Our brand sells robot-car kits to schools and hobbyists. They need a ready-made driven wheel: a DC gear motor, its mount and a wheel, sold as one kit. Two or four are screwed onto a deck and steer by their difference in speed. Cars run both ways on dry indoor floors and often stall against furniture. The car's controller has a fuse that ends a stall. Users solder on their own leads, and change a wheel or a gear motor with a screwdriver.

The product is made for us under contract. The maker has casting, moulding, pressing, machining, winding and assembly under one roof, and regular suppliers for forging, extrusion, powder metal, rubber, magnets, electronics, heat treatment, plating and fasteners.

| Item | Target or limit |
|---|---|
| Volume | 100,000 kits a year |
| Cost, ex works | US$3.50 |
| Car's weight on one wheel | 1 kg |
| Wheel speed, unloaded, 12 V | 128 rpm |
| Wheel torque | 0.1 N m rated, 0.35 N m peak |
| Blocked wheel, cold motor | survives 0.5 N m |
| Supply | 12 V DC, two wires, reversible; at most 1.5 A stalled |
| Tyre | about 65 mm across, 73 mm at most |
| Length along the axle, terminals included | 105 mm at most |
| Deck face above floor | 12 mm at least |
| Mass | 190 g at most |
| Surroundings | 5 to 40 °C, household dust, no water |

It must fit parts that we already sell:

- Deck: four M3 holes, 17 mm across by 14 mm along the axle.
- Gear motor face: 25 mm round, 7 mm boss, two M3 threads 17 mm apart; 4 mm shaft standing out 12 mm, 3.5 mm over a flat 8 mm long.
- Wheels: 12 mm model-car hexagon, sockets 4 to 5 mm deep, M4 screw.
- Leads: 0.3 mm².
- Screws: ISO metric, cross-head.

---

One kilogram on a wheel is 10 N. With a 66 mm tyre, 0.1 N m gives 3 N of push, enough for a steep ramp, and 0.35 N m gives 10.6 N, about where rubber slips. So the rated figure is for driving, the peak is for pushing, and 0.5 N m occurs only when something blocks the wheel.

The two reversible wires settle the motor type. A brushless motor would need its own controller, so I take a brushed one, which reverses with its supply. A small brushed motor runs at about 6,000 rpm, so I need 6,000/128 = 47:1.

**47:1 inside a 25 mm tube**

The shaft is central and the motor should be in line with it. A planetary train does that, but three stages with three planets each mean nine planets, carriers and a toothed ring. Spur gears on two fixed pins need six gears, which suits the price. The drive goes from the motor to pin A, to B, back to A, to B again, and home to the middle: 12:22, three times 10:22, and 10:24, together 46.85:1.

The wall sets the module. At 0.4, a 22-tooth wheel would reach 11.46 mm from the axis, in a bore of 11.35 mm radius. At 0.38 it reaches 10.89 mm and clears by 0.46 mm. The pinions have a profile shift of +0.35, since ten plain teeth would be undercut, and the wheels have -0.35, which keeps the centre distances.

At 0.5 N m the output gear, 4.56 mm in pitch radius, carries 110 N. It is 3.8 mm wide. With a form factor of about 0.3, the tooth root sees 110/(3.8 × 0.38 × 0.3) = 250 MPa. 42CrMo4 takes that even unhardened; only the compound gears are hardened. The faster wheels carry less and are 2.2, 1.4, 1 and 1 mm wide. Each compound gear is moulded from steel powder in one piece, because a hob cutting the pinion would run into the wheel beside it. The pins are bought hardened dowels. Pin A has no support between its ends; even if both gear forces, 100 N, added up at the middle of its 16 mm span, it would see about 500 MPa, which a 60 HRC dowel bears.

The housing is three zinc die castings: a front plate, a cup with a cross wall, and a motor adaptor. Turned rings would need no dies, but they would need their bosses and pockets milled, and at 100,000 a year the dies are cheaper. Only fits, threads and screw holes are machined, in one set-up per casting.

**A wheel hung on a 4 mm shaft**

The tyre's middle is 25.5 mm in front of the gearbox face. The shaft runs in a flanged bush in the front plate and on a 2 mm stub in the cup's cross wall, 10.8 mm apart between centres. The 10 N on the tyre becomes 34 N on the front bush and 24 N on the stub. That is 1.4 MPa and 9 MPa. Tooth force at rated torque can add 12 N to the stub, for 14 MPa. When a four-wheeled car turns on the spot, the tyre also scrubs sideways: 10 N at 33 mm can add another 31 N, or 12 MPa. Ball bearings would carry this easily, but the price favours oil-filled bronze, and the stub slides at only 13 mm/s. But all three loads together make 26 MPa, and handbooks give such bronze about 14 MPa in motion. So the stub stays open: a thicker and longer stub and bush, or a ball bearing there, must be worked out before release. The model has neither yet. To keep both bushes in line, a machined pilot on the front plate centres the cup with 0.03 mm of play.

For the mount, a foot cast onto the front plate would save a part, but it would spoil the standard face. I use an L-bracket of 2.5 mm steel, stamped, bent and painted. Across its first pair of deck holes, 10 N × 34 mm gives about 17 MPa. The foot's upper face is 17.25 mm below the axis, which leaves 4.75 mm under the gearbox for screw heads or nuts.

A brass coupling joins the D-shaft to the 12 mm hexagon. It is turned from hexagon bar, so the flats come free. One M3 screw on the shaft's flat carries all the torque: at 0.5 N m the edge of its tip, 1.1 mm off the axis, presses with about 440 N.

The rim is moulded ABS, lacquered blue, with slides for the bead seats. The natural-rubber tyre is stretched over it round a foam ring. Squeezed beads drive the tyre by friction, without glue.

**The motor**

The can is drawn steel, 24.4 mm across and 30.8 mm long, with two bought ferrite arcs. The rotor has three poles of 30 stamped laminations. Each coil has 250 turns of 0.12 mm wire, about 12 m or 18.8 Ω. In delta that is 12.5 Ω between the brushes, so a stall draws 12/12.5 = 0.96 A. Where a carbon bridges two segments it shorts one coil, which leaves 9.4 Ω. That is at 20 °C; at 5 °C copper has 6% less resistance, and this stall draws 12/(9.4 × 0.94) = 1.36 A. With 0.13 mm wire, 16 Ω a coil, it would draw 1.6 A, which is over the limit. The thinner wire costs some speed under load and, on a warm motor, the peak torque.

I estimate 17.3 mN m per ampere and 57% through the greased train; both are to be tested. At 0.3 A, less 0.07 A for running empty, the motor gives 4 mN m, and the wheel 4 × 46.85 × 0.57 = 107 mN m. The peak of 0.35 N m takes about 0.83 A. A cold stall gives about 0.4 N m.

Two flutes drawn into the can stop the magnets on one side, and a wire spring presses them there while their glue sets. Four lanced tangs stop their ends. We have no press with side cams, so the tangs are lanced after plating and their edges stay bare. The rotor runs in two sintered bushes. The brushes are bronze leaves with bought carbons, in a nylon holder keyed to the can's rim.

There is no cable or connector. Each brush ends in a solder tag with a 1.1 mm eye for the user's lead.

**Assembly and service**

The motor is built first: bush, magnets and spring into the can, then the rotor, then its pinion, pressed on while the can is open so that an anvil can stand under the shaft's rear end. The brush cap follows, and the rim is staked over it. The adaptor then slips over the pinion and is screwed to the can.

The gearbox is stacked on the front plate: bush, pins, output shaft, slow gear, cup, and the faster gears. Two long M2 screws from the front draw both halves together. Their heads are sunk, so the bracket lies flat over them. At 2.6 mm deep, the standard 16 mm length has 2.5 mm in the adaptor's bosses; at 2 mm deep it would have only 1.9 mm, and the next length, 20 mm, would run into the can. Coupling and wheel go on last.

A user removes the wheel with one screw, the coupling with the next, and the gear motor with two more, once its leads are unsoldered. The motor itself can't be opened and is replaced with its gearbox. The wheel screw goes in dry at 0.3 N m, because thread locker cracks ABS. It may need retightening, which I don't want to leave to the user: a screw with a dry nylon patch, not in the model yet, has to be tried.

**Check against the brief**

- Volume: served by dies and moulds for most of the shaped pieces.
- Cost: not costed, so US$3.50 isn't shown; pieces, bought parts and assembly have yet to be priced. Spur gears, bronze bushes, castings and the absence of a cable serve it.
- 1 kg on a wheel: to be tested. Shaft and bracket are lightly stressed, but the stub bush is overloaded when the car turns on the spot, and must be changed first.
- 128 rpm unloaded: to be tested; I expect about 130. At rated torque it falls to about 97 rpm.
- 0.1 and 0.35 N m: to be tested, since they rest on the two estimates. The rated margin is only 7%. The peak is missed on a warm motor, by these estimates: at 45 °C the coils have 13.7 Ω between the brushes and the ferrite has lost 5% of its field, so even a stall gives only (12/13.7 - 0.07) × 16.4 × 46.85 × 0.57 = 353 mN m, and less above that. Before release the train must be shown to pass enough more than 57% to hold the peak after a drive in a 40 °C room, with a lighter grease if need be. If that falls short, winding and ratio have to be worked out anew, which the model doesn't have.
- 0.5 N m blocked: teeth and pins hold by calculation; the stub bush, the coupling screw and the tyre's grip are to be tested.
- Supply: two reversible wires, met. Stalled current is highest where a carbon bridges two segments at 5 °C, 12/(9.4 × 0.94) = 1.36 A, so it should stay under the limit of 1.5 A, which is to be tested. At the other rotor angles a stall draws only 12/12.5 = 0.96 A, and less when warm, so the car's fuse must be tested to still end it.
- Tyre: met, 66 mm of at most 73 mm.
- Length: met, 94.6 mm from tag tips to outer tyre face, of at most 105 mm.
- Deck face: 13.25 mm above the floor with the tyre unloaded; to be tested under 1 kg, since the tyre may sag by no more than 1.25 mm.
- Mass: met by estimate, 160 g, within 145 to 175 g, of at most 190 g.
- Surroundings: temperature and dust to be tested. The vents and the slits at the tangs are open, so the motor suits dry floors only.
- Deck, gear motor face and wheel hexagon: met. The foot has four M3 clearance holes at 17 × 14 mm; the 25 mm face has a 7 mm boss, two M3 threads 17 mm apart and a 4 mm shaft, 12 mm out and 3.5 mm over its 8 mm flat; the hexagon is 12 mm with an M4 thread, and the rim's socket 4.5 mm deep.
- Leads: the eye takes 0.3 mm²; soldering heat on the nylon holder is to be tested.
- Screws: met, all cross-head to ISO 7045, in standard lengths.

design.py (build123d, millimetres) builds the pieces and their assembly, and ends with product, the parts list, where each made piece names the folder of its shop programs. Its other words: bodies: what moves as one, the first standing still; joins: how the copies of a body hold; joints: a tree, each at 0 in the pose drawn; flexible: thin and springy; couples: gears, screws, belts and cables; springs: their two ends; cables: drawn only; order: each copy with the way it comes from, and how far; show: about six seconds of the product at work; stands: false if it is held, hung or bolted down; mounted: what a wall, door or bench holds; set: formed after fitting; part_of: the larger machine; in_place: wound, tied or threaded where it sits; carries: the load of its use; yearly: how many are made in a year; spec: the ratings, loads, sizes and flows of such a product; drives: what moves each axis; tools: tool points with their payload; tolerances: datums, sizes and fits that matter, by piece. Part 1 of 2:

FILE: design.py
"""DC gear motor wheel kit: a 370 motor, a 25 mm spur gearbox, a bracket, a coupling and a model-car wheel.

Every piece is drawn with z along the wheel's axis. z = 0 is the gearbox's front face, the wheel lies toward +z.
"""

from math import acos, cos, degrees, hypot, pi, radians, sin, sqrt, tan

from build123d import *


# Fits
PRESS = 0.02  # a pressed shaft is so much over its hole
BUSH_PRESS = 0.04  # and a sintered bush so much; it is pressed in on a sizing pin, which keeps its bore
BUSH_BAND, BOSS_BAND = 0.025, 0.036  # a sized bush's outside and a restruck boss's bore scatter so much, evenly about their sizes
PUNCH_WEAR = 0.03  # a lamination's bore starts at its size, and closes by so much in its punch's life
RUN = 0.03  # a running shaft is so much under its hole
LEAD = 0.3  # lead-in chamfer
SMALL_LEAD = 0.15
DRAFT = 1
CORE_DRAFT = 3

# Screws: ISO metric threads and their lengths. Those that clamp metal go in with thread locker, which is no piece here
# The wheel screw goes in dry, since locker cracks ABS, and is tightened to 0.3 N m: 10 MPa on the hub
M2, M2_5, M3, M4 = 2, 2.5, 3, 4
BRACKET_SCREW_L, COUPLING_SCREW_L = 6, 8
MOTOR_SCREW_L, WHEEL_SCREW_L = 3, 8

# Tyre
TYRE_D, TYRE_W = 66, 27
TYRE_WALL, SIDEWALL = 1.5, 2.2
BEAD_BORE, BEAD_SQUEEZE = 47, 0.3  # the beads as moulded: the rim stretches them by 3% and squeezes them by 12%
TREAD_DEPTH, TREAD_PITCHES, TREAD_CORNER = 1.2, 23, 0.4
TREAD_ANGLE = 2  # first hook, from the coupling screw
SEAM_W, SEAM_H = 0.4, 0.1
SHOULDER_R = 2.6
SIDE_RINGS, SIDE_RING_W = (27, 28.6), 0.5
# One half of a tread pitch, as (round the tyre, across it); the other half is this one turned about the middle
HOOK = [(-3.9, -1.6), (-0.8, -1.6), (-0.8, 3.2), (3.8, 4.4), (1.2, 6.7), (-3.9, 5.3)]
HOOK_SIPE = [(-2.9, -0.7), (-1.7, -0.7), (-1.7, 3.9), (0.9, 4.6), (0.7, 5.6), (-2.9, 4.6)]
BLOCK_OFFSET = -3.4
BLOCK = [(-3.8, 14), (-3.8, 8.3), (-1.6, 6.8), (3.8, 8.2), (3.8, 14), (2.8, 14), (2.8, 9), (-1.4, 7.9), (-2.8, 8.8), (-2.8, 14)]
BLOCK_HEART = [(-1.7, 14), (-1.7, 8.9), (1.7, 9.6), (1.7, 14), (0.7, 14), (0.7, 10.1), (-0.7, 10.1), (-0.7, 14)]
INSERT_W, INSERT_T, INSERT_BORE = 17, 6, 46.8  # stretched onto the rim

# Rim
RIM_D, RIM_W, LIP_T, LIP_BORE = 51.2, 26.5, 1.2, 47.4
SEAT_D, WELL_D, BEAD_RIB_D, BEAD_RIB_W = 48.4, 48, 50.4, 1.2
STEP_BORE, BARREL_BORE = 46, 45
SPOKES, SPOKE_T, SPOKE_KINK_R = 10, 2.4, 19.3
SPOKE_ROOT, SPOKE_END = (7, 3), (24, 4.5)  # radius and width
DISH = [(13, 3.2), (5.2, 9)]  # radius and depth under the lip
WINDOW_TIP_R = 0.75
RIB_W, RIB_H = 1.2, (6, 1.5)  # behind the spokes: height at the hub and at the barrel
HUB_D, HUB_FLOOR, HUB_HOLE, RECESS_D = 16.2, 3.5, 4.2, 9.4
HUB_CORE_R, HUB_CORE_D, HUB_SKIN = 5, 2.6, 1.2  # six cored holes in the socket's floor
SOCKET_DEPTH, SOCKET_PLAY = 4.5, 0.25  # for the 12 mm wheel hexagon
WHEEL_Z = 25.5
WHEEL_ANGLE = -60  # the coupling screw, from the top

# Coupling: the 12 mm wheel hexagon of 1:10 model cars
HEX_AF, HEX_L = 12, 8.5
COUPLING_D, COUPLING_L = 11.5, 18
COUPLING_BORE_L = 6  # the shaft ends on the bore's floor, which keeps the screw 1.3 off the bracket's screws
COUPLING_DRILL, COUPLING_UNREAMED = 3.8, 0.2  # the shaft's chamfer clears what the reamer leaves
WHEEL_THREAD_L, WHEEL_CORE_D, WHEEL_CORE_L = 7, 3.3, 9  # blind M4 for the wheel screw
CROSS_HOLE_Z, CROSS_HOLE_MOUTH = 3, 3.8

# Bracket
BRACKET_L, BRACKET_H, BRACKET_W, BRACKET_T, BRACKET_BEND_R, BRACKET_CORNER_R = 33, 33, 26.5, 2.5, 1.5, 3
AXIS_OVER_FOOT = BRACKET_H - BRACKET_W / 2 - BRACKET_T
BRACKET_HOLE, MOUNT_HOLE, MOUNT_PITCH = 8, 3.2, 17  # the face of 25GA gear motors
FOOT_HOLE, FOOT_PITCH_ACROSS, FOOT_PITCH_ALONG = 3.6, 17, 14  # clearance for four M3 chassis screws
FOOT_MIDDLE = (BRACKET_L - BRACKET_T) / 2
FOOT_OPENING = 11  # under the gearbox

# Gear train, 46.85 : 1, greased; the compound gears are hardened and turn on fixed pins
MODULE, PRESSURE_ANGLE, SHIFT, BACKLASH = 0.38, 20, 0.35, 0.03
MOTOR_TEETH, PINION_TEETH, WHEEL_TEETH, OUTPUT_TEETH = 12, 10, 22, 24
FAST_GEAR, THIRD_GEAR, SLOW_GEAR = (1, 2.1), (1.4, 4.8), (2.2, 4.5)  # face widths of wheel and pinion; each pinion spans the next wheel
MOTOR_PINION_W, OUTPUT_GEAR_W, OUTPUT_GEAR_BORE = 1.8, 3.8, 3
PIN_D, PIN_L, PIN_LEAD, PIN_Z, PIN_HOLE, GEAR_BORE = 2, 18, 0.35, -1.4, 2.05, 2.1
SPACER_D, SPACER_BORE = 2.8, 2.1
END_PLAY = 0.3  # of each stack of gears, and of the output shaft
PASSING = 0.4  # between a wheel and what it must not touch
RATIO = WHEEL_TEETH / MOTOR_TEETH * (WHEEL_TEETH / PINION_TEETH) ** 3 * OUTPUT_TEETH / PINION_TEETH
PIN_R = MODULE * (MOTOR_TEETH + WHEEL_TEETH) / 2
PIN_PITCH = MODULE * (PINION_TEETH + WHEEL_TEETH) / 2
PIN_ANGLE = 90 - degrees(acos(PIN_PITCH / 2 / PIN_R))

# Gearbox housing
BOX_D, FRONT_L, CUP_L, ADAPTOR_L = 25, 4.5, 12.2, 4.3
BOX_L = FRONT_L + CUP_L + ADAPTOR_L
CUP_BORE, SPIGOT_D, SPIGOT_H, RING_BORE = 22.7, 22.7, 1, 21  # the adaptor's spigot guides, and the two pins locate it
PILOT_D, PILOT_H, PILOT_STOCK = 23.5, 1.5, 0.3  # the front plate's pilot centres the cup, so both output bearings are in line; pin B clocks it
FRONT_FLOOR, ADAPTOR_FLOOR, FLOOR_R = 3, 1.5, 0.4
CROSS_WALL_T, PINION_WINDOW, WHEEL_ROOM = 2, 5.6, 9.8
PIN_BOSS_D, MOUNT_BOSS_D, FRONT_BOSS_Z, TIE_BOSS_Z = 4.2, 5.6, -3.7, -16.1
PIN_PILOT, PIN_PILOT_L = 1.9, 0.6  # the pins stand between blind holes, with room for air under them
TIE_R, TIE_L, TIE_HOLE, TIE_RECESS_D, TIE_RECESS, TIE_BOSS_D = 9, 16, 2.4, 4.4, 2.6, 6.4  # the long screws, sunk so far that a standard length reaches
MOTOR_SCREW_PITCH, MOTOR_SCREW_HOLE, MOTOR_SCREW_ROOM = 17, 2.8, 5.3
SPIGOT_GAP, REGISTER_D, REGISTER_LEAD = 7, 6.7, 0.5
REAM_STOCK = 0.3

# Output shaft and its bushes
SHAFT_D, SHAFT_OUT, FLAT_L, OVER_FLAT = 4, 12, 8, 3.5  # the D-shaft of 25GA gear motors
STUB_D, STUB_L, STUB_PLAY = 2, 2.1, 0.06
BUSH_D, BUSH_OUT, BUSH_FLANGE_D, BUSH_FLANGE_T = 7, 2.5, 8, 0.7
STUB_BUSH_D, STUB_BUSH_L, STUB_SEAT_L, STUB_HOLE = 5, 1.3, 1.35, 3  # a lip under the bush bears a push on the wheel
SHIM_D, SHIM_T = 6, 0.2

# Motor can and rear plate; the motor's own z = 0 is its front face, and its tags lie along x
CAN_D, CAN_L, CAN_T, CAN_CORNER_R = 24.4, 30.8, 0.8, 1.3
FLARE, FLARE_CONE_L = 0.2, 0.7
PLATE_STEP = 0.4  # the mouth is ironed to a square step, on which the stakes clamp the rear plate
BOSS_D, FRONT_BOSS_H, REAR_BOSS_H, BOSS_R = 6.6, 1.7, 2.5, 0.3
BOSS_MOUTH_R, BOSS_HOLE = 0.4, 3  # each boss is restruck to a tight mouth; the front one keeps a lip for its bush
COLLAR_D, COLLAR_H = 3.2, 0.5  # extruded from the metal of the face's two holes, for three turns of thread
TANGS, TANG_R, TANG_DEPTH, TANG_SHEAR = 4, 2.1, 1.05, 0.8  # ahead of the magnets: radius of the punch, its depth, and the sheared edge from its middle
FLUTE_R, FLUTE_L = 1, 15
STAKES, STAKE_W, STAKE_DEPTH = 4, 2, 0.5
PLATE_RECESS, PLATE_PLAY = 0.8, 0.05
TAG_NOTCH_W = 3.6
KEY_W, KEY_PLAY = 3.2, 0.1  # a key of the brush holder lies in a notch of the rim and sets the brushes' angle
PIP_AT, PIP_D, PIP_H = (8.8, -4.5), 2.5, 0.25  # marks the key's side
VENT_R, VENT_W, VENT_ANGLE = 4.9, 0.9, 60  # two pins through these slots hold the brushes apart while the cap goes on
PEG_AT, PEG_D = (2.4, 8.7), 1.4
PEG_OVER = 0.1  # the holder's nylon pegs are so much over their holes
MOTOR_ANGLE = 150  # the tags, from the top

# Inside the motor
MAGNET_BORE, MAGNET_L, MAGNET_ARC, MAGNET_Z = 17, 19, 130, -3
SPRING_WIRE, SPRING_SHANK, SPRING_LEG, SPRING_KINK_R = 0.8, 1.5, 8, 4
SPRING_SPLAY, SPRING_FREE = 1, 8  # free, each leg is kinked outward by 9 degrees: 3.7 N on each magnet; the bow fills the gap, so it can't swing into the rotor
ROTOR_SHAFT_D, ROTOR_SHAFT_L, ROTOR_SHAFT_OUT = 2, 36, 4.6
MOTOR_BUSH_D, MOTOR_BUSH_BORE, MOTOR_BUSH_L = 5, 2.05, 2.5  # each is pressed home in its boss
WASHER_D, WASHER_BORE, WASHER_T = 3.8, 2.1, 0.3  # picked by thickness, to leave the rotor 0.25 of end play
POLES, ROTOR_D, SHOE_T, SLOT_W, ARM_W, CORE_D = 3, 16.4, 1, 2, 3, 5
LAMINATIONS, LAMINATION_T, STACK_Z = 30, 0.5, -4.5  # pressed on in a nest that holds them by their slots
STACK_L = LAMINATIONS * LAMINATION_T
INSULATOR_BORE, INSULATOR_INSET = 2.15, 0.3  # the inset keeps it out of the air gap
INSULATOR_T, INSULATOR_HUB_D, INSULATOR_H, GUARD_R, GUARD_T, GUARD_H = 0.7, 4.4, 3.3, 5.2, 0.8, 2
LINER_T, LINER_PLAY, LINER_GAP = 0.7, 0.02, 0.2  # the insulators' walls line the slots, and all but meet in the middle of the stack
DOG_W, DOG_H, DOG_PLAY = 1, 0.8, 0.05  # three dogs of the commutator stand in the insulator's hub and set its angle to the arms
COIL_FROM, COIL_TO, COIL_BUILD, COIL_EDGE_R, WIRE_D = 2.45, 5.05, 2.2, 0.6, 0.12
COMMUTATOR_D, COMMUTATOR_L, SEGMENT_T, SEGMENT_ARC = 4, 5.95, 0.3, 110
COMMUTATOR_FLANGE_D, COMMUTATOR_FLANGE_T, RISER_W, RISER_R = 5.4, 0.6, 1.2, 5.2
VARISTOR_D, VARISTOR_BORE, VARISTOR_T = 9, 5.6, 0.7
HOLDER_T, HOLDER_SKIRT, HOLDER_WALL, HOLDER_HOLE, HOLDER_PLAY = 1, 3, 0.9, 6, 0.25
FINGER_W, FINGER_GAP = 6, 0.3  # two fingers under the magnets keep the holder on its pegs
LEAF_T, LEAF_W, LEAF_ROOT, LEAF_BEND_R = 0.1, 2, 3.2, 0.5
LEAF_RISE, LEAF_SHANK, LEAF_BACK = 60, 0.6, 40  # the leaf rises from its tag, and its knee bends it back toward the commutator
LEAF_FREE = 10  # free, the knee is bent to 50 degrees: the carbon stands 0.9 inside the commutator's face, and presses with 0.17 N
CARBON_L, CARBON_PEG, CARBON_PEG_L = 1.8, 1, 0.5
RIVET_D, RIVET_HOLE, RIVET_HEAD_D, RIVET_HEAD_H, PADDLE = 1, 1.05, 1.8, 0.5, 3

# Solder tags
TAG_PITCH, TAG_W, TAG_T, TAG_OUT, TAG_EYE, TAG_EYE_OUT, TAG_CORNER = 18.2, 2, 0.3, 3.8, 1.1, 2.4, 0.5
LUG_OUT, TAG_RIB_R, TAG_RIB_H, TAG_RIB_L = 0.3, 0.45, 0.2, 1.2  # a rib is staked up against the holder's lug

# Places that follow from the sizes
PIN_A = (PIN_R * cos(radians(PIN_ANGLE)), -PIN_R * sin(radians(PIN_ANGLE)))
PIN_B = (PIN_A[0], -PIN_A[1])
TIES = [(0, TIE_R), (0, -TIE_R)]
MOUNTS = [(MOUNT_PITCH / 2, 0), (-MOUNT_PITCH / 2, 0)]
MOTOR_CLOCK = MOTOR_ANGLE - 90
MOTOR_THREADS = [(MOTOR_SCREW_PITCH / 2, 0), (-MOTOR_SCREW_PITCH / 2, 0)]
MOTOR_SCREWS = [(x * cos(radians(MOTOR_CLOCK)), x * sin(radians(MOTOR_CLOCK))) for x, _ in MOTOR_THREADS]
PEGS = [PEG_AT, (-PEG_AT[0], -PEG_AT[1])]
CUP_REAR_Z = -FRONT_L - CUP_L
PIN_STOP_Z = PIN_Z - PIN_L - END_PLAY
SHIM_Z = -FRONT_FLOOR - BUSH_FLANGE_T - SHIM_T
OUTPUT_GEAR_Z = SHIM_Z - END_PLAY / 2
GEAR_4_Z = FRONT_BOSS_Z - END_PLAY / 2 - sum(SLOW_GEAR)  # each compound gear by the back of its wheel
CROSS_WALL_Z = GEAR_4_Z - END_PLAY / 2
STUB_BUSH_Z = CROSS_WALL_Z - STUB_SEAT_L
STUB_Z = STUB_BUSH_Z + STUB_BUSH_L + END_PLAY / 2
GEAR_3_Z = CROSS_WALL_Z - CROSS_WALL_T - PASSING - THIRD_GEAR[0]
GEAR_2_Z = CROSS_WALL_Z - CROSS_WALL_T - END_PLAY / 2 - sum(FAST_GEAR)
GEAR_1_Z = GEAR_3_Z - END_PLAY / 3 - sum(FAST_GEAR)
BOSS_A_Z = GEAR_1_Z - END_PLAY / 3  # the adaptor's bosses for the pins
BOSS_B_Z = BOSS_A_Z - PASSING
LONG_SPACER_L = FRONT_BOSS_Z - GEAR_3_Z - sum(THIRD_GEAR) - END_PLAY / 3
SHORT_SPACER_L = GEAR_2_Z - BOSS_B_Z - END_PLAY / 2
COUPLING_Z = SHAFT_OUT - COUPLING_BORE_L
SOCKET_FLOOR_Z = COUPLING_Z + COUPLING_L - WHEEL_Z
CAN_BORE = CAN_D - 2 * CAN_T
MOUTH_R, RIM_R = CAN_BORE / 2 + PLATE_STEP, CAN_D / 2 + FLARE
PLATE_D = 2 * MOUTH_R - PLATE_PLAY
PLATE_Z = -CAN_L + PLATE_RECESS + CAN_T  # its inner face
FRONT_BUSH_Z = FRONT_BOSS_H - MOTOR_BUSH_L
LINED = LINER_PLAY + LINER_T  # from the steel to the wire
COMMUTATOR_Z = STACK_Z - STACK_L - INSULATOR_H
BRUSH_Z = PLATE_Z + HOLDER_T + PADDLE / 2
RIVET_X = (TAG_PITCH + TAG_W - PADDLE) / 2
LEAF_BEND_X = (TAG_PITCH + TAG_W) / 2 - LEAF_ROOT
LEAF_ANGLE = LEAF_RISE - LEAF_BACK
LEAF_KNEE = ((2 * LEAF_BEND_R + LEAF_T) * sin(radians(LEAF_RISE)) + LEAF_SHANK * cos(radians(LEAF_RISE)) - LEAF_BEND_R * sin(radians(LEAF_ANGLE)),
             LEAF_BEND_R + LEAF_T - (2 * LEAF_BEND_R + LEAF_T) * cos(radians(LEAF_RISE)) + LEAF_SHANK * sin(radians(LEAF_RISE)) + LEAF_BEND_R * cos(radians(LEAF_ANGLE)))
LEAF_REACH = (LEAF_BEND_X - LEAF_KNEE[0]) * cos(radians(LEAF_ANGLE)) - (TAG_T / 2 + LEAF_KNEE[1]) * sin(radians(LEAF_ANGLE))
CARBON_H = (LEAF_BEND_X - LEAF_KNEE[0]) * sin(radians(LEAF_ANGLE)) + (TAG_T / 2 + LEAF_KNEE[1]) * cos(radians(LEAF_ANGLE)) - COMMUTATOR_D / 2
LEAF_L = LEAF_REACH + CARBON_L / 2 + 0.3
LEAF_PAD = [(-0.2, LEAF_W / 2), (-0.2 - (PADDLE - LEAF_W) / 2, PADDLE / 2), (-LEAF_ROOT, PADDLE / 2)]
GAP_ANGLE = 90 - MAGNET_ARC / 2
MAGNET_R = CAN_BORE / 2 - RUN
FLUTE_ANGLE = GAP_ANGLE - degrees(acos((MAGNET_R ** 2 + (CAN_D / 2) ** 2 - (FLUTE_R + CAN_T) ** 2) / (MAGNET_R * CAN_D)))  # its flank meets the magnet's edge
SPRING_R = (CAN_BORE - SPRING_WIRE) / 2
SPRING_ANGLE = radians(GAP_ANGLE) - (SPRING_WIRE / 2 - RUN) / SPRING_R
SPRING_X, SPRING_SPREAD = SPRING_R * cos(SPRING_ANGLE), SPRING_R * sin(SPRING_ANGLE)
SPRING_BOW = SPRING_SPREAD - SPRING_LEG * sin(radians(SPRING_SPLAY)) - SPRING_KINK_R * (1 - cos(radians(SPRING_SPLAY)))
SPRING_TIP_Z = -SPRING_SHANK - SPRING_KINK_R * sin(radians(SPRING_SPLAY)) - SPRING_LEG * cos(radians(SPRING_SPLAY))

UP = (Align.CENTER, Align.CENTER, Align.MIN)
DOWN = (Align.CENTER, Align.CENTER, Align.MAX)
FLIP = Rot(180, 0, 0)


def lean(height, angle=DRAFT):
    """What a drafted wall moves sideways over its height."""
    return abs(height) * tan(radians(angle))


def polar(radius, angle):
    return radius * cos(radians(angle)), radius * sin(radians(angle))


def section(*corners):
    """A half section to revolve, from corners (radius, z), or (radius, z, fillet)."""
    with BuildSketch(Plane.XZ) as half:
        with BuildLine():
            Polyline(*[corner[:2] for corner in corners], close=True)
        make_face()
        for r, z, size in (corner for corner in corners if len(corner) == 3):
            fillet(half.vertices().sort_by_distance((r, z, 0))[0], size)
    return half.sketch


def lead_in(diameter, size=SMALL_LEAD):
    """Chamfers the mouths of holes that go down from the current locations."""
    Cone(diameter / 2, diameter / 2 + size, size, align=DOWN, mode=Mode.SUBTRACT)


def sleeve_section(bore, outside, length, lead=SMALL_LEAD):
    """The half section of a sleeve from z = 0, with its outer edges chamfered."""
    r = outside / 2
    return section((bore / 2, 0), (r - lead, 0), (r, lead), (r, length - lead), (r - lead, length), (bore / 2, length))


# Wheel


def lug_outline(outline, sipe=None):
    with BuildSketch() as lug:
        with BuildLine():
            Polyline(*outline, close=True)
        make_face()
        fillet(lug.vertices().filter_by_position(Axis.Y, -TYRE_W / 2, TYRE_W / 2), TREAD_CORNER)
        if sipe:
            with BuildLine():
                Polyline(*sipe, close=True)
            make_face(mode=Mode.SUBTRACT)
    return lug.sketch


def tread_pitch():
    """Two hooks and two shoulder blocks, which follow the crown and the shoulders."""
    crown, side = TYRE_D / 2 - SEAM_H, TYRE_W / 2 - SEAM_H
    root = crown - TREAD_DEPTH - TYRE_WALL / 2
    foot, heel = crown - SHOULDER_R - 0.3, side - SIDEWALL / 2
    with BuildPart() as pitch:
        for turn in (1, -1):
            for outline, sipe, offset in ((HOOK, HOOK_SIPE, 0), (BLOCK, None, BLOCK_OFFSET), (BLOCK_HEART, None, BLOCK_OFFSET)):
                angle = degrees(turn * offset / crown)
                face = Plane(origin=polar(crown + 1, angle), x_dir=polar(turn, angle + 90), z_dir=polar(1, angle))
                extrude(face * lug_outline(outline, sipe), 2 * SHOULDER_R + 1, dir=-face.z_dir)
        skin = section((foot, -side), (crown, -side, SHOULDER_R), (crown, side, SHOULDER_R), (foot, side), (foot, heel), (root, heel - 1), (root, 1 - heel), (foot, -heel))
        revolve(skin, Axis.Z, mode=Mode.INTERSECT)
    return pitch.part


def tyre_room():
    """The corners of the hollow inside the tyre."""
    roof, side = TYRE_D / 2 - SEAM_H - TREAD_DEPTH - TYRE_WALL, RIM_W / 2 - LIP_T - SIDEWALL - BEAD_SQUEEZE
    rib, flank = BEAD_RIB_D / 2, TYRE_W / 2 - SIDEWALL
    half = [(BEAD_BORE / 2, side), (rib + 0.4, side), (rib + 2, flank), (roof, flank, 1.2)]
    return [(r, -z, *rest) for r, z, *rest in half] + half[::-1]


def make_tyre():
    floor, side, lip = TYRE_D / 2 - SEAM_H - TREAD_DEPTH, TYRE_W / 2, RIM_W / 2 - LIP_T
    half = [(BEAD_BORE / 2, lip), (RIM_D / 2, lip), (RIM_D / 2, RIM_W / 2), (RIM_D / 2 + 0.5, side)]
    for ring in SIDE_RINGS:
        half += [(ring - SIDE_RING_W / 2, side), (ring, side - SIDE_RING_W / 3), (ring + SIDE_RING_W / 2, side)]
    half += [(floor, side, 2), (floor, SEAM_W / 2), (TYRE_D / 2, SEAM_W / 2)]
    with BuildPart() as tyre:
        revolve(section(*half, *[(r, -z, *rest) for r, z, *rest in half[::-1]], *tyre_room()), Axis.Z)
        with PolarLocations(0, TREAD_PITCHES, TREAD_ANGLE):
            add(tread_pitch())
    return tyre.part


def make_tyre_insert():
    """A foam strip welded to a ring, before the rim stretches it."""
    with BuildPart() as insert:
        with BuildSketch():
            Circle(INSERT_BORE / 2 + INSERT_T)
            Circle(INSERT_BORE / 2, mode=Mode.SUBTRACT)
        extrude(amount=INSERT_W / 2, both=True)
    return insert.part


def dish_section(top_drop=0, thickness=SPOKE_T):
    """The half section of the spokes: flat by the lip, then dished down to the hub."""
    face, outer = RIM_W / 2 - top_drop, SEAT_D / 2 - 0.3
    curve = [(SPOKE_KINK_R, face), *[(r, face - depth) for r, depth in DISH]]
    under = [(r, z - thickness) for r, z in curve]
    with BuildSketch(Plane.XZ) as half:
        with BuildLine():
            ThreePointArc(*curve)
            Line(curve[-1], under[-1])
            ThreePointArc(*under)
            Polyline(under[0], (outer, face - thickness), (outer, face), curve[0])
        make_face()
    return half.sketch


def spoke_windows():
    half_pitch = 180 / SPOKES
    root, end = (Vector(r, width / 2).rotate(Axis.Z, -half_pitch) for r, width in (SPOKE_ROOT, SPOKE_END))
    apex = root - (end - root) * (root.Y / (end - root).Y)
    far = end + (end - root) * 0.2
    with BuildSketch() as window:
        Polygon((apex.X, 0), (far.X, far.Y), (far.X, -far.Y), align=None)
        fillet(window.vertices().sort_by(Axis.X)[0], WINDOW_TIP_R)
    return window.sketch


def make_rim():
    face, lip, seat = RIM_W / 2, RIM_W / 2 - LIP_T, RIM_W / 2 - LIP_T - SIDEWALL
    step, mouth, floor = face - SPOKE_T, SOCKET_FLOOR_Z - SOCKET_DEPTH, SOCKET_FLOOR_Z + HUB_FLOOR
    dish_z = face - DISH[-1][1]
    outside = [(RIM_D / 2, face), (RIM_D / 2, lip), (SEAT_D / 2, lip), (SEAT_D / 2, seat), (BEAD_RIB_D / 2, seat),
               (BEAD_RIB_D / 2, seat - BEAD_RIB_W + LEAD), (WELL_D / 2, seat - BEAD_RIB_W)]
    bore = [(LIP_BORE / 2, -face), (STEP_BORE / 2, 2 - face), (BARREL_BORE / 2 + lean(RIM_W - 6), 3 - face), (BARREL_BORE / 2, step - 0.5), (BARREL_BORE / 2, step + 0.5),
            (STEP_BORE / 2 - lean(lip - step), step + 0.5), (STEP_BORE / 2, lip), (LIP_BORE / 2 - lean(LIP_T), lip), (LIP_BORE / 2, face)]
    with BuildPart() as rim:
        revolve(dish_section(), Axis.Z)
        with BuildSketch(Plane.XY.offset(face)):
            with PolarLocations(0, SPOKES, 180 / SPOKES):
                add(spoke_windows())
        extrude(amount=floor - face - SPOKE_T, taper=DRAFT / 2, mode=Mode.SUBTRACT)
        revolve(section(*outside, *[(r, -z) for r, z in outside[::-1]], *bore), Axis.Z)

        # A rib behind each spoke
        hub_r, barrel_r = HUB_D / 2 - 1, BARREL_BORE / 2 + 0.6
        with BuildPart(mode=Mode.PRIVATE) as rib:
            with BuildSketch(Plane.XY.offset(face)):
                with Locations(((hub_r + barrel_r) / 2, 0)):
                    Rectangle(barrel_r - hub_r + 2, RIB_W)
            extrude(amount=mouth - face, taper=DRAFT / 2)
            inside_spoke = [(barrel_r, step + 1), (SPOKE_KINK_R, step + 1), (DISH[0][0], step + 1 - DISH[0][1]), (hub_r, dish_z - 0.8)]
            revolve(section(*inside_spoke, (hub_r, floor - RIB_H[0]), (barrel_r, step - RIB_H[1])), Axis.Z, mode=Mode.INTERSECT)
        with PolarLocations(0, SPOKES):
            add(rib.part)

        # Hub with the screw's recess and the hexagon socket
        revolve(section((HUB_HOLE / 2, mouth), (HUB_D / 2 - lean(dish_z - mouth), mouth, LEAD), (HUB_D / 2, dish_z + 0.6), (DISH[-1][0] + 1, dish_z + 0.6), (DISH[-1][0], dish_z),
                        (RECESS_D / 2, dish_z, LEAD), (RECESS_D / 2 - LEAD, floor, LEAD), (HUB_HOLE / 2 + lean(HUB_FLOOR), floor), (HUB_HOLE / 2, SOCKET_FLOOR_Z)), Axis.Z)
        with BuildSketch(Plane.XY.offset(mouth)):
            RegularPolygon((HEX_AF + SOCKET_PLAY) / 2, 6, major_radius=False, rotation=30)
        extrude(amount=SOCKET_DEPTH, taper=DRAFT / 2, mode=Mode.SUBTRACT)
        chamfer(rim.edges().filter_by(GeomType.LINE).filter_by_position(Axis.Z, mouth - 0.01, mouth + 0.01), LEAD)
        with BuildSketch(Plane.XY.offset(SOCKET_FLOOR_Z)):
            with PolarLocations(HUB_CORE_R, 6, 30):
                Circle(HUB_CORE_D / 2)
        extrude(amount=HUB_FLOOR - HUB_SKIN, taper=DRAFT, mode=Mode.SUBTRACT)
    return rim.part


def make_coupling():
    corner, neck = HEX_AF / 2 / cos(radians(30)) + 0.1, COUPLING_L - HEX_L
    bevel = (corner - COUPLING_D / 2) * tan(radians(30))
    thread_end, core_end = COUPLING_L - WHEEL_THREAD_L, COUPLING_L - WHEEL_CORE_L
    thread = [(M4 / 2 + LEAD, COUPLING_L), (M4 / 2, COUPLING_L - LEAD), (M4 / 2, thread_end), (WHEEL_CORE_D / 2, thread_end), (WHEEL_CORE_D / 2, core_end),
              (0, core_end - lean(WHEEL_CORE_D / 2, 20))]
    reamed = COUPLING_BORE_L - COUPLING_UNREAMED
    bore = [(0, COUPLING_BORE_L), (COUPLING_DRILL / 2, COUPLING_BORE_L), (COUPLING_DRILL / 2, reamed), (SHAFT_D / 2, reamed), (SHAFT_D / 2, LEAD)]
    with BuildPart() as coupling:
        with BuildSketch():
            RegularPolygon(HEX_AF / 2, 6, major_radius=False, rotation=30)
        extrude(amount=COUPLING_L)
        turned = section((SHAFT_D / 2 + LEAD, 0), (COUPLING_D / 2 - LEAD, 0), (COUPLING_D / 2, LEAD), (COUPLING_D / 2, neck), (corner, neck + bevel),
                         (corner, COUPLING_L - bevel), (COUPLING_D / 2, COUPLING_L), *thread, *bore)
        revolve(turned, Axis.Z, mode=Mode.INTERSECT)  # reamed 4 for the shaft, tapped M4 from the hexagon's end
        with Locations(Plane.YZ * Pos(0, CROSS_HOLE_Z)):
            Cylinder(M3 / 2, HEX_AF, mode=Mode.SUBTRACT)  # tapped right through
        with Locations(*[Rot(0, 0, angle) * Pos(COUPLING_D / 2, 0, CROSS_HOLE_Z) * Rot(0, 90, 0) for angle in (0, 180)]):
            CounterSinkHole(M3 / 2, CROSS_HOLE_MOUTH / 2, 1, 90)
    return coupling.part


def make_bracket():
    """The upright lies on z = 0; the foot lies toward -x and runs back under the gearbox."""
    top, under, end = -AXIS_OVER_FOOT, -AXIS_OVER_FOOT - BRACKET_T, BRACKET_T - BRACKET_L
    with BuildPart() as bracket:
        extrude(section((0, 0), (0, BRACKET_T), (under, BRACKET_T, BRACKET_BEND_R + BRACKET_T), (under, end), (top, end), (top, 0, BRACKET_BEND_R)), BRACKET_W / 2, both=True)
        fillet(bracket.edges().filter_by(Axis.X).group_by(Axis.Z)[0], BRACKET_CORNER_R)
        with BuildSketch():
            Circle(BRACKET_W / 2)
            Rectangle(BRACKET_W, BRACKET_W, align=(Align.MIN, Align.CENTER), mode=Mode.INTERSECT)
        extrude(amount=BRACKET_T)
        with BuildSketch():
            Circle(BRACKET_HOLE / 2)
            with GridLocations(0, MOUNT_PITCH, 1, 2):
                Circle(MOUNT_HOLE / 2)
        extrude(amount=BRACKET_T, mode=Mode.SUBTRACT)
        with BuildSketch(Plane.YZ.offset(under)):
            with Locations((0, -FOOT_MIDDLE)):
                Circle(FOOT_OPENING / 2)
                with GridLocations(FOOT_PITCH_ACROSS, FOOT_PITCH_ALONG, 2, 2):
                    Circle(FOOT_HOLE / 2)
        extrude(amount=BRACKET_T, mode=Mode.SUBTRACT)
    return bracket.part


# Gearbox housing: each casting as it leaves the die, then the piece as it is drilled, reamed and tapped


def plate_section(bore, floor, length, spigot=SPIGOT_D, height=SPIGOT_H, lead=LEAD):
    """A shallow dish with a spigot for the cup. Its outer face lies on z = 0, and it opens toward +z."""
    r, top = BOX_D / 2, length + height
    return [(bore / 2, 0), (r - lean(length) - SMALL_LEAD, 0), (r - lean(length), SMALL_LEAD), (r, length - SMALL_LEAD), (r - SMALL_LEAD, length),
            (spigot / 2, length), (spigot / 2 - lean(height), top - lead), (spigot / 2 - lead, top),
            (RING_BORE / 2 + lean(top - floor, CORE_DRAFT), top), (RING_BORE / 2, floor, FLOOR_R), (bore / 2 + lean(floor, CORE_DRAFT), floor)]


def front_plate_casting():
    dish = plate_section(BUSH_D - 2 * REAM_STOCK + 0.1, FRONT_FLOOR, FRONT_L, PILOT_D + 2 * PILOT_STOCK, PILOT_H, LEAD + PILOT_STOCK)
    with BuildPart() as casting:
        revolve(section(*[(r, -z, *rest) for r, z, *rest in dish]), Axis.Z)
        for places, diameter in (([PIN_A, PIN_B], PIN_BOSS_D), (TIES, TIE_BOSS_D), (MOUNTS, MOUNT_BOSS_D)):
            with BuildSketch(Plane.XY.offset(-FRONT_FLOOR)):
                with Locations(*places):
                    Circle(diameter / 2)
                Circle(SPIGOT_D / 2 - SMALL_LEAD, mode=Mode.INTERSECT)
            extrude(amount=FRONT_BOSS_Z + FRONT_FLOOR, taper=CORE_DRAFT)
        with BuildSketch():
            with Locations(*TIES):
                Circle(TIE_RECESS_D / 2 + lean(TIE_RECESS, CORE_DRAFT))
        extrude(amount=-TIE_RECESS, taper=CORE_DRAFT, mode=Mode.SUBTRACT)
    return casting.part


def make_front_plate():
    with BuildPart() as plate:
        add(front_plate_casting())
        with BuildSketch(Plane.XY.offset(-FRONT_L)):
            Circle(BOX_D / 2)
            Circle((PILOT_D - RUN) / 2, mode=Mode.SUBTRACT)
        extrude(amount=-PILOT_H, mode=Mode.SUBTRACT)
        Hole(BUSH_D / 2)
        with Locations(Pos(0, 0, -FRONT_FLOOR) * FLIP):
            lead_in(BUSH_D, LEAD)
        with Locations(*[Pos(x, y, FRONT_BOSS_Z) * FLIP for x, y in (PIN_A, PIN_B)]):
            lead_in(PIN_D)
        with Locations(*MOUNTS):
            Hole(M3 / 2)
        with Locations(*TIES):
            Hole(TIE_HOLE / 2)
        with Locations((*PIN_A, PIN_Z), (*PIN_B, PIN_Z)):
            Cylinder(PIN_D / 2, FRONT_L, align=DOWN, mode=Mode.SUBTRACT)
            Cylinder(PIN_PILOT / 2, PIN_PILOT_L, align=UP, mode=Mode.SUBTRACT)
    return plate.part


def cup_casting():
    front, back = CROSS_WALL_Z, CROSS_WALL_Z - CROSS_WALL_T
    r, rear_r, bore = BOX_D / 2, BOX_D / 2 - lean(CUP_L, DRAFT / 2), CUP_BORE / 2
    with BuildPart() as casting:
        revolve(section((0, front), (bore, front, LEAD), (bore + lean(front + FRONT_L), -FRONT_L), (r - SMALL_LEAD / 2, -FRONT_L), (r, -FRONT_L - SMALL_LEAD / 2),
                        (rear_r, CUP_REAR_Z), (bore + lean(back - CUP_REAR_Z), CUP_REAR_Z), (bore, back, LEAD), (0, back)), Axis.Z)
        with BuildSketch(Plane.XY.offset(back)):
            with Locations(PIN_A):
                Circle(PINION_WINDOW / 2 + lean(CROSS_WALL_T, CORE_DRAFT))
        extrude(amount=CROSS_WALL_T, taper=CORE_DRAFT, mode=Mode.SUBTRACT)
    return casting.part


def make_cup():
    with BuildPart() as cup:
        add(cup_casting())
        with Locations((0, 0, -FRONT_L)):
            Cylinder(PILOT_D / 2, PILOT_H + SMALL_LEAD, align=DOWN, mode=Mode.SUBTRACT)
        with BuildSketch(Plane.XY.offset(CROSS_WALL_Z)):
            Circle(STUB_HOLE / 2)
            with Locations(PIN_B):
                Circle(PIN_HOLE / 2)
            with Locations(*TIES):
                Circle(TIE_HOLE / 2)
        extrude(amount=-CROSS_WALL_T, mode=Mode.SUBTRACT)
        with Locations((0, 0, CROSS_WALL_Z)):
            Cylinder(STUB_BUSH_D / 2, STUB_SEAT_L, align=DOWN, mode=Mode.SUBTRACT)
            lead_in(STUB_BUSH_D, LEAD)
        with Locations((*PIN_B, CROSS_WALL_Z)):
            lead_in(PIN_HOLE, LEAD)
    return cup.part


def adaptor_casting():
    floor = ADAPTOR_FLOOR - BOX_L
    with BuildPart() as casting:
        revolve(section(*[(r, z - BOX_L, *rest) for r, z, *rest in plate_section(BOSS_D - REAM_STOCK, ADAPTOR_FLOOR, ADAPTOR_L)]), Axis.Z)
        for angle in (-PIN_ANGLE, PIN_ANGLE, MOTOR_CLOCK, MOTOR_CLOCK + 180):  # the spigot is broken for the first two gears and the motor's screws
            with BuildSketch(Plane.XY.offset(CUP_REAR_Z)):
                with Locations(Rot(0, 0, angle) * Pos(RING_BORE / 2, 0)):
                    Rectangle(4, SPIGOT_GAP)
            extrude(amount=SPIGOT_H, taper=-CORE_DRAFT, mode=Mode.SUBTRACT)
        with BuildSketch(Plane.XY.offset(GEAR_1_Z - 2 * PASSING)):
            with Locations(PIN_A):
                Circle(WHEEL_ROOM / 2)
        extrude(amount=ADAPTOR_L, taper=-2 * DRAFT, mode=Mode.SUBTRACT)
        for places, diameter, top in (([PIN_A], PIN_BOSS_D, BOSS_A_Z), ([PIN_B], PIN_BOSS_D, BOSS_B_Z), (TIES, PIN_BOSS_D + 2 * LEAD, TIE_BOSS_Z)):
            with BuildSketch(Plane.XY.offset(floor)):
                with Locations(*places):
                    Circle(diameter / 2)
            extrude(amount=top - floor, taper=CORE_DRAFT)
        with Locations(Pos(0, 0, -BOX_L) * FLIP):  # clears the root of the motor's boss
            lead_in(BOSS_D - REAM_STOCK, REGISTER_LEAD)
        roots = casting.edges().filter_by(GeomType.CIRCLE).filter_by_position(Axis.Z, floor - RUN, floor + RUN)
        fillet([edge for edge in roots if abs(edge.radius - PIN_BOSS_D / 2) < RUN], LEAD)
        with BuildSketch(Plane.XY.offset(floor)):
            with Locations(*MOTOR_SCREWS):
                Circle(MOTOR_SCREW_ROOM / 2)
        extrude(amount=ADAPTOR_L, taper=-2 * DRAFT, mode=Mode.SUBTRACT)
    return casting.part


def make_adaptor():
    with BuildPart() as adaptor:
        add(adaptor_casting())
        with BuildSketch(Plane.XY.offset(-BOX_L)):
            Circle(REGISTER_D / 2)  # centres the motor's boss
            with Locations(*MOTOR_SCREWS):
                Circle(MOTOR_SCREW_HOLE / 2)
            with Locations(*TIES):
                Circle(M2 / 2)
        extrude(amount=ADAPTOR_L + SPIGOT_H, mode=Mode.SUBTRACT)
        with Locations((*PIN_A, PIN_STOP_Z), (*PIN_B, PIN_STOP_Z)):
            Cylinder(PIN_HOLE / 2, ADAPTOR_L, align=UP, mode=Mode.SUBTRACT)
            Cylinder(PIN_PILOT / 2, PIN_PILOT_L, align=DOWN, mode=Mode.SUBTRACT)
        with Locations((*PIN_A, BOSS_A_Z), (*PIN_B, BOSS_B_Z)):
            lead_in(PIN_HOLE)
        with Locations(*[(x, y, TIE_BOSS_Z) for x, y in TIES]):
            lead_in(M2, LEAD)
    return adaptor.part


# Gears, shaft and bushes


def gear_outline(teeth, shift):
    """Involute spur teeth, one of them on +x."""
    alpha = radians(PRESSURE_ANGLE)
    pitch = MODULE * teeth / 2
    base, tip, root = pitch * cos(alpha), pitch + MODULE * (1 + shift), pitch - MODULE * (1.25 - shift)
    half = (MODULE * (pi / 2 + 2 * shift * tan(alpha)) - BACKLASH) / 2 / pitch + tan(alpha) - alpha
    rolls = [sqrt(((tip / base) ** 2 - 1) * k / 4) for k in range(5)]
    flank = [(base * hypot(1, roll), degrees(half - roll + acos(1 / hypot(1, roll)))) for roll in rolls]
    foot = flank[0][1] + 90 / teeth / 6
    with BuildSketch() as outline:
        with BuildLine():
            for tooth in range(teeth):
                middle = 360 * tooth / teeth
                for side in (-1, 1):
                    Line(polar(root, middle + side * foot), polar(base, middle + side * flank[0][1]))
                    for stretch in (flank[:3], flank[2:]):
                        ThreePointArc(*[polar(r, middle + side * angle) for r, angle in stretch])
                ThreePointArc(*[polar(tip, middle + side * flank[-1][1]) for side in (-1, 0, 1)])
                ThreePointArc(*[polar(root, middle + angle) for angle in (foot, 180 / teeth, 360 / teeth - foot)])
        make_face()
    return outline.sketch


def toothed(bore, *levels, lead=SMALL_LEAD):
    """Rings of teeth (count, shift, width), one on the other from z = 0; the bore's lead-in is at the top."""
    z = 0
    with BuildPart() as gear:
        for teeth, shift, width in levels:
            extrude(Pos(0, 0, z) * gear_outline(teeth, shift), width, dir=(0, 0, 1))
            z += width
        Hole(bore / 2)
        if lead:
            with Locations((0, 0, z)):
                lead_in(bore, lead)
    return gear.part


def make_motor_pinion():
    return toothed(ROTOR_SHAFT_D, (MOTOR_TEETH, SHIFT, MOTOR_PINION_W))


def make_fast_gear():
    return toothed(GEAR_BORE, (WHEEL_TEETH, -SHIFT, FAST_GEAR[0]), (PINION_TEETH, SHIFT, FAST_GEAR[1]))


def make_third_gear():
    return toothed(GEAR_BORE, (WHEEL_TEETH, -SHIFT, THIRD_GEAR[0]), (PINION_TEETH, SHIFT, THIRD_GEAR[1]))


def make_slow_gear():
    return toothed(GEAR_BORE, (WHEEL_TEETH, -SHIFT, SLOW_GEAR[0]), (PINION_TEETH, SHIFT, SLOW_GEAR[1]))


def make_output_gear():
    return toothed(OUTPUT_GEAR_BORE, (OUTPUT_TEETH, -SHIFT, OUTPUT_GEAR_W))


def output_shaft_profile():
    """(radius, z) from the outer end to the stub's end."""
    journal, seat, stub, end = (SHAFT_D - RUN) / 2, (OUTPUT_GEAR_BORE + PRESS) / 2, (STUB_D - STUB_PLAY) / 2, STUB_Z - STUB_L
    return [(journal - LEAD, SHAFT_OUT), (journal, SHAFT_OUT - LEAD), (journal, OUTPUT_GEAR_Z), (seat, OUTPUT_GEAR_Z), (seat, STUB_Z + SMALL_LEAD),
            (seat - SMALL_LEAD, STUB_Z), (stub, STUB_Z), (stub, end + LEAD), (stub - LEAD, end)]


def make_output_shaft():
    profile = output_shaft_profile()
    with BuildPart() as shaft:
        revolve(section((0, SHAFT_OUT), *profile, (0, profile[-1][1])), Axis.Z)
        with Locations((OVER_FLAT - SHAFT_D / 2, 0, SHAFT_OUT)):
            Box(SHAFT_D, SHAFT_D, FLAT_L, align=(Align.MIN, Align.CENTER, Align.MAX), mode=Mode.SUBTRACT)
    return shaft.part


def make_output_bush():
    bore, r, flange, back = SHAFT_D / 2, (BUSH_D + BUSH_PRESS) / 2, BUSH_FLANGE_D / 2, -FRONT_FLOOR - BUSH_FLANGE_T
    with BuildPart() as bush:
        revolve(section((bore, BUSH_OUT), (r - LEAD, BUSH_OUT), (r, BUSH_OUT - LEAD), (r, -FRONT_FLOOR), (flange, -FRONT_FLOOR), (flange, back), (bore, back)), Axis.Z)
    return bush.part


def sleeve(bore, outside, length):
    with BuildPart() as part:
        revolve(sleeve_section(bore, outside, length), Axis.Z)
    return part.part


def ring(bore, outside, thickness):
    with BuildPart() as part:
        with BuildSketch():
            Circle(outside / 2)
            Circle(bore / 2, mode=Mode.SUBTRACT)
        extrude(amount=thickness)
    return part.part


def make_stub_bush():
    return sleeve(STUB_D, STUB_BUSH_D + BUSH_PRESS, STUB_BUSH_L)


def make_long_spacer():
    return ring(SPACER_BORE, SPACER_D, LONG_SPACER_L)


def make_short_spacer():
    return ring(SPACER_BORE, SPACER_D, SHORT_SPACER_L)


def make_shim():
    return ring(SHAFT_D, SHIM_D, SHIM_T)


def make_gear_pin():
    """A ground oversize dowel, tight in a hole reamed H7; the lead lies on z = 0."""
    r = (PIN_D + PRESS) / 2
    with BuildPart() as pin:
        with Locations((0, 0, PIN_LEAD)):
            Cylinder(r, PIN_L - PIN_LEAD, align=UP)
        fillet(pin.edges().sort_by(Axis.Z)[-1], 0.08 * PIN_D)
        Cone(r - lean(PIN_LEAD, 15), r, PIN_LEAD, align=UP)
    return pin.part


# Motor: can and field


def can_outside(length):
    """The outer skin of the can, from its boss to its rim."""
    r = CAN_D / 2
    return [(0, FRONT_BOSS_H + CAN_T), (BOSS_D / 2, FRONT_BOSS_H + CAN_T, CAN_T + BOSS_R), (BOSS_D / 2, 0, SMALL_LEAD), (r, 0, CAN_CORNER_R),
            (r, PLATE_Z + FLARE_CONE_L + LEAD), (RIM_R, PLATE_Z + LEAD), (RIM_R, -length)]


def can_inside(length):
    r = CAN_BORE / 2
    return [(0, FRONT_BOSS_H), (MOTOR_BUSH_D / 2, FRONT_BOSS_H, BOSS_R), (MOTOR_BUSH_D / 2, -CAN_T, BOSS_MOUTH_R), (r, -CAN_T, CAN_CORNER_R - CAN_T),
            (r, PLATE_Z), (MOUTH_R, PLATE_Z), (MOUTH_R, -length)]


def flutes(radius):
    """The two round-ended ribs that shape one skin of the flutes."""
    with BuildPart() as rib:
        with BuildSketch(Plane.XZ):
            with BuildLine():
                Polyline((0, -FLUTE_L - radius), (0, 0), (radius, 0), (radius, -FLUTE_L))
                RadiusArc((radius, -FLUTE_L), (0, -FLUTE_L - radius), radius)
            make_face()
        revolve(axis=Axis.Z)
    return [Rot(0, 0, side * FLUTE_ANGLE) * Pos(CAN_D / 2, 0) * rib.part for side in (1, -1)]


def can_body(length=CAN_L):
    with BuildPart() as body:
        revolve(section(*can_outside(length), (0, -length)), Axis.Z)
        add(flutes(FLUTE_R), mode=Mode.SUBTRACT)
        fillet(body.edges(Select.LAST).filter_by(GeomType.CIRCLE, reverse=True), CAN_T)
    return body.part


def can_hollow(length=CAN_L):
    with BuildPart() as hollow:
        revolve(section(*can_inside(length), (0, -length)), Axis.Z)
        add(flutes(FLUTE_R + CAN_T), mode=Mode.SUBTRACT)
    return hollow.part


def drawn_can():
    """The can as it is drawn, pierced and tapped."""
    with BuildPart() as can:
        add(can_body())
        add(can_hollow(), mode=Mode.SUBTRACT)
        Cylinder(BOSS_HOLE / 2, 2 * (FRONT_BOSS_H + CAN_T), mode=Mode.SUBTRACT)
        with Locations(*[(x, y, -CAN_T) for x, y in MOTOR_THREADS]):
            Cylinder(COLLAR_D / 2, COLLAR_H, align=DOWN)
            Cylinder(M2_5 / 2, 2 * (CAN_T + COLLAR_H), mode=Mode.SUBTRACT)
        with Locations((MOUTH_R, 0, PLATE_Z)):
            Box(4 * CAN_T, KEY_W + KEY_PLAY, CAN_L, align=DOWN, mode=Mode.SUBTRACT)
    return can.part

def tangs(radius):
    """The domes that the lancing punches push in from the surface at that radius; their sheared edges stop the magnets' ends."""
    with BuildPart() as domes:
        with Locations((0, 0, MAGNET_Z - TANG_SHEAR)), PolarLocations(radius + TANG_R - TANG_DEPTH, TANGS, 45):
            Sphere(TANG_R, rotation=(90, 0, 0))
        with Locations((0, 0, MAGNET_Z)):
            Cylinder(radius + CAN_T / 2, TANG_R, align=UP, mode=Mode.INTERSECT)
    return domes.part


def make_can():
    rim_t = RIM_R - MOUTH_R
    with BuildPart() as can:
        add(drawn_can())
        add(tangs(CAN_BORE / 2))  # lanced while the can is empty, but after plating, for want of a press with side cams
        add(tangs(CAN_D / 2), mode=Mode.SUBTRACT)
        with PolarLocations(MOUTH_R, STAKES, 45):  # the rim is staked over the rear plate
            with Locations((rim_t / 2, 0, -CAN_L)):
                Box(2 * rim_t, STAKE_W, STAKE_DEPTH, align=UP, mode=Mode.SUBTRACT)
            with Locations((-rim_t / 2, 0, PLATE_RECESS - CAN_L)):
                Box(rim_t, STAKE_W, STAKE_DEPTH, align=DOWN)
    return can.part


def make_magnet():
    """A ferrite arc, centred on +x."""
    with BuildPart() as magnet:
        with BuildSketch(Plane.XZ.rotated((0, 0, -MAGNET_ARC / 2))):
            with Locations((MAGNET_BORE / 2, 0)):
                Rectangle(MAGNET_R - MAGNET_BORE / 2, MAGNET_L, align=(Align.MIN, Align.MAX))
        revolve(axis=Axis.Z, revolution_arc=MAGNET_ARC)
    return magnet.part


def make_magnet_spring():
    """A U of wire, pushed in bow first. Its splayed legs press the magnets against the can's flutes while their glue sets."""
    with BuildPart() as spring:
        with BuildLine(Plane.YZ) as path:
            ThreePointArc((SPRING_BOW, 0), (0, SPRING_BOW), (-SPRING_BOW, 0))
            for side in (1, -1):
                Line((side * SPRING_BOW, 0), (side * SPRING_BOW, -SPRING_SHANK))
                kink = JernArc((side * SPRING_BOW, -SPRING_SHANK), (0, -1), SPRING_KINK_R, side * SPRING_SPLAY)
                PolarLine(kink @ 1, SPRING_LEG, side * SPRING_SPLAY - 90)
        wire = path.wire()
        with BuildSketch(Plane(origin=wire @ 0, z_dir=wire % 0)):
            Circle(SPRING_WIRE / 2)
        sweep(path=wire)
    return spring.part


def make_motor_bush():
    return sleeve(MOTOR_BUSH_BORE, MOTOR_BUSH_D + BUSH_PRESS, MOTOR_BUSH_L)


# Motor: rotor


def make_rotor_shaft():
    with BuildPart() as shaft:
        Cylinder((ROTOR_SHAFT_D + PRESS) / 2, ROTOR_SHAFT_L, align=DOWN)
        chamfer(shaft.edges().filter_by(GeomType.CIRCLE), LEAD)
    return shaft.part


def pole_outline(shrink=0, grow=0):
    """Three arms with their shoes; shrink takes off their outside, grow adds to the faces of the slots."""
    with BuildSketch() as poles:
        Circle(ROTOR_D / 2 - shrink)
        Circle(ROTOR_D / 2 - SHOE_T - grow, mode=Mode.SUBTRACT)
        with PolarLocations(ROTOR_D / 2, POLES, 180 / POLES):
            Rectangle(3 * SHOE_T + 2 * grow, SLOT_W, mode=Mode.SUBTRACT)  # the mouths through which the wire is wound in
        with PolarLocations(0, POLES):
            Rectangle(ROTOR_D / 2 - SHOE_T + 0.2, ARM_W + 2 * grow, align=(Align.MIN, Align.CENTER))
        Circle(CORE_D / 2 + grow)
        fillet(poles.vertices(), LAMINATION_T / 2)
    return poles.sketch


def slot_outline(inset):
    """The three slots, that far in from the steel."""
    with BuildSketch() as slots:
        Circle(ROTOR_D / 2 - SHOE_T - inset)
        with PolarLocations(0, POLES):
            Rectangle(ROTOR_D / 2, ARM_W + 2 * inset, align=(Align.MIN, Align.CENTER), mode=Mode.SUBTRACT)
        Circle(CORE_D / 2 + inset, mode=Mode.SUBTRACT)
        fillet(slots.vertices(), LAMINATION_T / 2)
    return slots.sketch


def make_lamination():
    with BuildPart() as lamination:
        extrude(pole_outline(), LAMINATION_T)
        Hole(ROTOR_SHAFT_D / 2)
    return lamination.part


def make_insulator():
    """Lies on the stack's end under the coils. Its walls line the slots and clock it, its hub bears the end thrust, its guards keep the wire in."""
    with BuildPart() as insulator:
        extrude(pole_outline(INSULATOR_INSET, LINED), INSULATOR_T)
        with BuildSketch():
            add(slot_outline(LINER_PLAY))
            add(slot_outline(LINED), mode=Mode.SUBTRACT)
            with PolarLocations(ROTOR_D / 2, POLES, 180 / POLES):
                Rectangle(4 * SHOE_T, SLOT_W + 2 * LEAD, mode=Mode.SUBTRACT)
        extrude(amount=(LINER_GAP - STACK_L) / 2, taper=DRAFT / 2)
        with BuildSketch(Plane.XY.offset(INSULATOR_T)):
            Circle(INSULATOR_HUB_D / 2)
        extrude(amount=INSULATOR_H - INSULATOR_T, taper=DRAFT)
        with BuildSketch(Plane.XY.offset(INSULATOR_T)):
            with PolarLocations(GUARD_R + GUARD_T / 2, POLES):
                RectangleRounded(GUARD_T, ARM_W - LEAD, LEAD)
        extrude(amount=GUARD_H - INSULATOR_T, taper=DRAFT)
        with Locations((0, 0, INSULATOR_H)), PolarLocations(INSULATOR_HUB_D / 2, POLES):
            Box(INSULATOR_HUB_D, DOG_W + DOG_PLAY, DOG_H + LINER_GAP, align=DOWN, mode=Mode.SUBTRACT)
        Hole(INSULATOR_BORE / 2)
    return insulator.part


def make_coil():
    """The winding on the arm that lies along +x."""
    window = (ARM_W + 2 * LINED, STACK_L + 2 * INSULATOR_T)
    with BuildPart() as coil:
        with BuildSketch(Plane.YZ.offset(COIL_FROM)):
            RectangleRounded(window[0] + 2 * COIL_BUILD, window[1] + 2 * COIL_BUILD, COIL_BUILD)
            Rectangle(*window, mode=Mode.SUBTRACT)
        extrude(amount=COIL_TO - COIL_FROM)
        fillet([edge for end in coil.faces().filter_by(Plane.YZ) for edge in end.outer_wire().edges()], COIL_EDGE_R)
    return coil.part


def make_commutator_core():
    with BuildPart() as core:
        Cylinder(COMMUTATOR_FLANGE_D / 2, COMMUTATOR_FLANGE_T, align=DOWN)
        Cylinder(COMMUTATOR_D / 2 - SEGMENT_T, COMMUTATOR_L, align=DOWN)
        with PolarLocations((INSULATOR_BORE + INSULATOR_HUB_D) / 4, POLES, LEAF_ANGLE):
            Box((INSULATOR_HUB_D - INSULATOR_BORE) / 2, DOG_W, DOG_H, align=UP)
        Hole(ROTOR_SHAFT_D / 2)
    return core.part


def make_commutator_segment():
    """A copper shell centred on +x, with the riser that the coils are soldered to."""
    inner = COMMUTATOR_D / 2 - SEGMENT_T
    with BuildPart() as segment:
        with BuildSketch(Plane.XZ.rotated((0, 0, -SEGMENT_ARC / 2))):
            with Locations((inner, -COMMUTATOR_FLANGE_T)):
                Rectangle(SEGMENT_T, COMMUTATOR_L - COMMUTATOR_FLANGE_T - LEAD, align=(Align.MIN, Align.MAX))
        revolve(axis=Axis.Z, revolution_arc=SEGMENT_ARC)
        with Locations((inner + SEGMENT_T / 3, 0, -COMMUTATOR_FLANGE_T)):
            Box(RISER_R - inner, RISER_W, SEGMENT_T, align=(Align.MIN, Align.CENTER, Align.MAX))
    return segment.part


def make_varistor():
    return ring(VARISTOR_BORE, VARISTOR_D, VARISTOR_T)


def make_thrust_washer():
    return ring(WASHER_BORE, WASHER_D, WASHER_T)


# Motor: rear cap. z = 0 is the rear plate's inner face


def tag_notches(play=0):
    with BuildSketch() as notches:
        with PolarLocations(TAG_PITCH / 2 + TAG_NOTCH_W / 2, 2):
            SlotCenterToCenter(TAG_NOTCH_W, TAG_NOTCH_W - play)
    return notches.sketch


def vents():
    with BuildSketch() as slots:
        for middle in (0, 180):
            with BuildLine(mode=Mode.PRIVATE) as arc:
                CenterArc((0, 0), VENT_R, middle - VENT_ANGLE / 2, VENT_ANGLE)
            SlotArc(arc.edge(), VENT_W)
    return slots.sketch


def rear_plate_outside():
    depth = -CAN_T - REAR_BOSS_H
    return [(0, depth), (BOSS_D / 2, depth, CAN_T + BOSS_R), (BOSS_D / 2, -CAN_T, SMALL_LEAD), (PLATE_D / 2, -CAN_T)]


def rear_plate_inside():
    return [(0, -REAR_BOSS_H), (MOTOR_BUSH_D / 2, -REAR_BOSS_H, BOSS_R), (MOTOR_BUSH_D / 2, 0, BOSS_MOUTH_R), (PLATE_D / 2, 0)]


def pip(face):
    """What the embossing punch pushes out from the plate's face at that height."""
    with BuildPart() as emboss:
        with Locations((*PIP_AT, face)):
            Cone(PIP_D / 2 - PIP_H, PIP_D / 2, PIP_H, align=DOWN)
    return emboss.part


def make_rear_plate():
    with BuildPart() as plate:
        revolve(section(*rear_plate_outside(), *rear_plate_inside()[::-1]), Axis.Z)
        add(pip(-CAN_T))
        add(pip(0), mode=Mode.SUBTRACT)
        with BuildSketch():
            add(tag_notches())
            add(vents())
            with Locations(*PEGS):
                Circle(PEG_D / 2)
        extrude(amount=-CAN_T, mode=Mode.SUBTRACT)
    return plate.part


def make_brush_holder():
    """Its two lugs carry the tags through the rear plate, and one runs on as the key."""
    r = (CAN_BORE - HOLDER_PLAY) / 2
    top, inner = MAGNET_Z - MAGNET_L - FINGER_GAP - PLATE_Z, r - HOLDER_WALL
    with BuildPart() as holder:
        revolve(section((HOLDER_HOLE / 2, 0), (r, 0), (r - lean(top), top - LEAD), (r - LEAD, top), (inner, top), (inner - lean(top), HOLDER_T, LEAD), (HOLDER_HOLE / 2, HOLDER_T)), Axis.Z)
        with BuildSketch(Plane.XY.offset(HOLDER_T + HOLDER_SKIRT)):
            with GridLocations(FINGER_W + CAN_D, 0, 2, 1):
                Rectangle(CAN_D, CAN_D)
        extrude(amount=top, taper=-CORE_DRAFT, mode=Mode.SUBTRACT)
        with BuildSketch():
            add(tag_notches(HOLDER_PLAY))
            Circle(r - SMALL_LEAD, mode=Mode.INTERSECT)
        extrude(amount=-CAN_T - LUG_OUT)
        with BuildSketch():
            with Locations((RIM_R - SMALL_LEAD, 0)):
                Rectangle(RIM_R - r + CAN_T, KEY_W, align=(Align.MAX, Align.CENTER))
        extrude(amount=-CAN_T)
        with Locations(*PEGS):
            Cylinder((PEG_D + PEG_OVER) / 2, CAN_T - 0.1, align=DOWN)
        chamfer(holder.edges(Select.LAST).filter_by(GeomType.CIRCLE).group_by(Axis.Z)[0], SMALL_LEAD)
        with BuildSketch(Plane.XY.offset(HOLDER_T)):
            add(vents())
            with GridLocations(TAG_PITCH, 0, 2, 1):
                Rectangle(TAG_W, TAG_T)
        extrude(amount=-top, mode=Mode.SUBTRACT)
    return holder.part
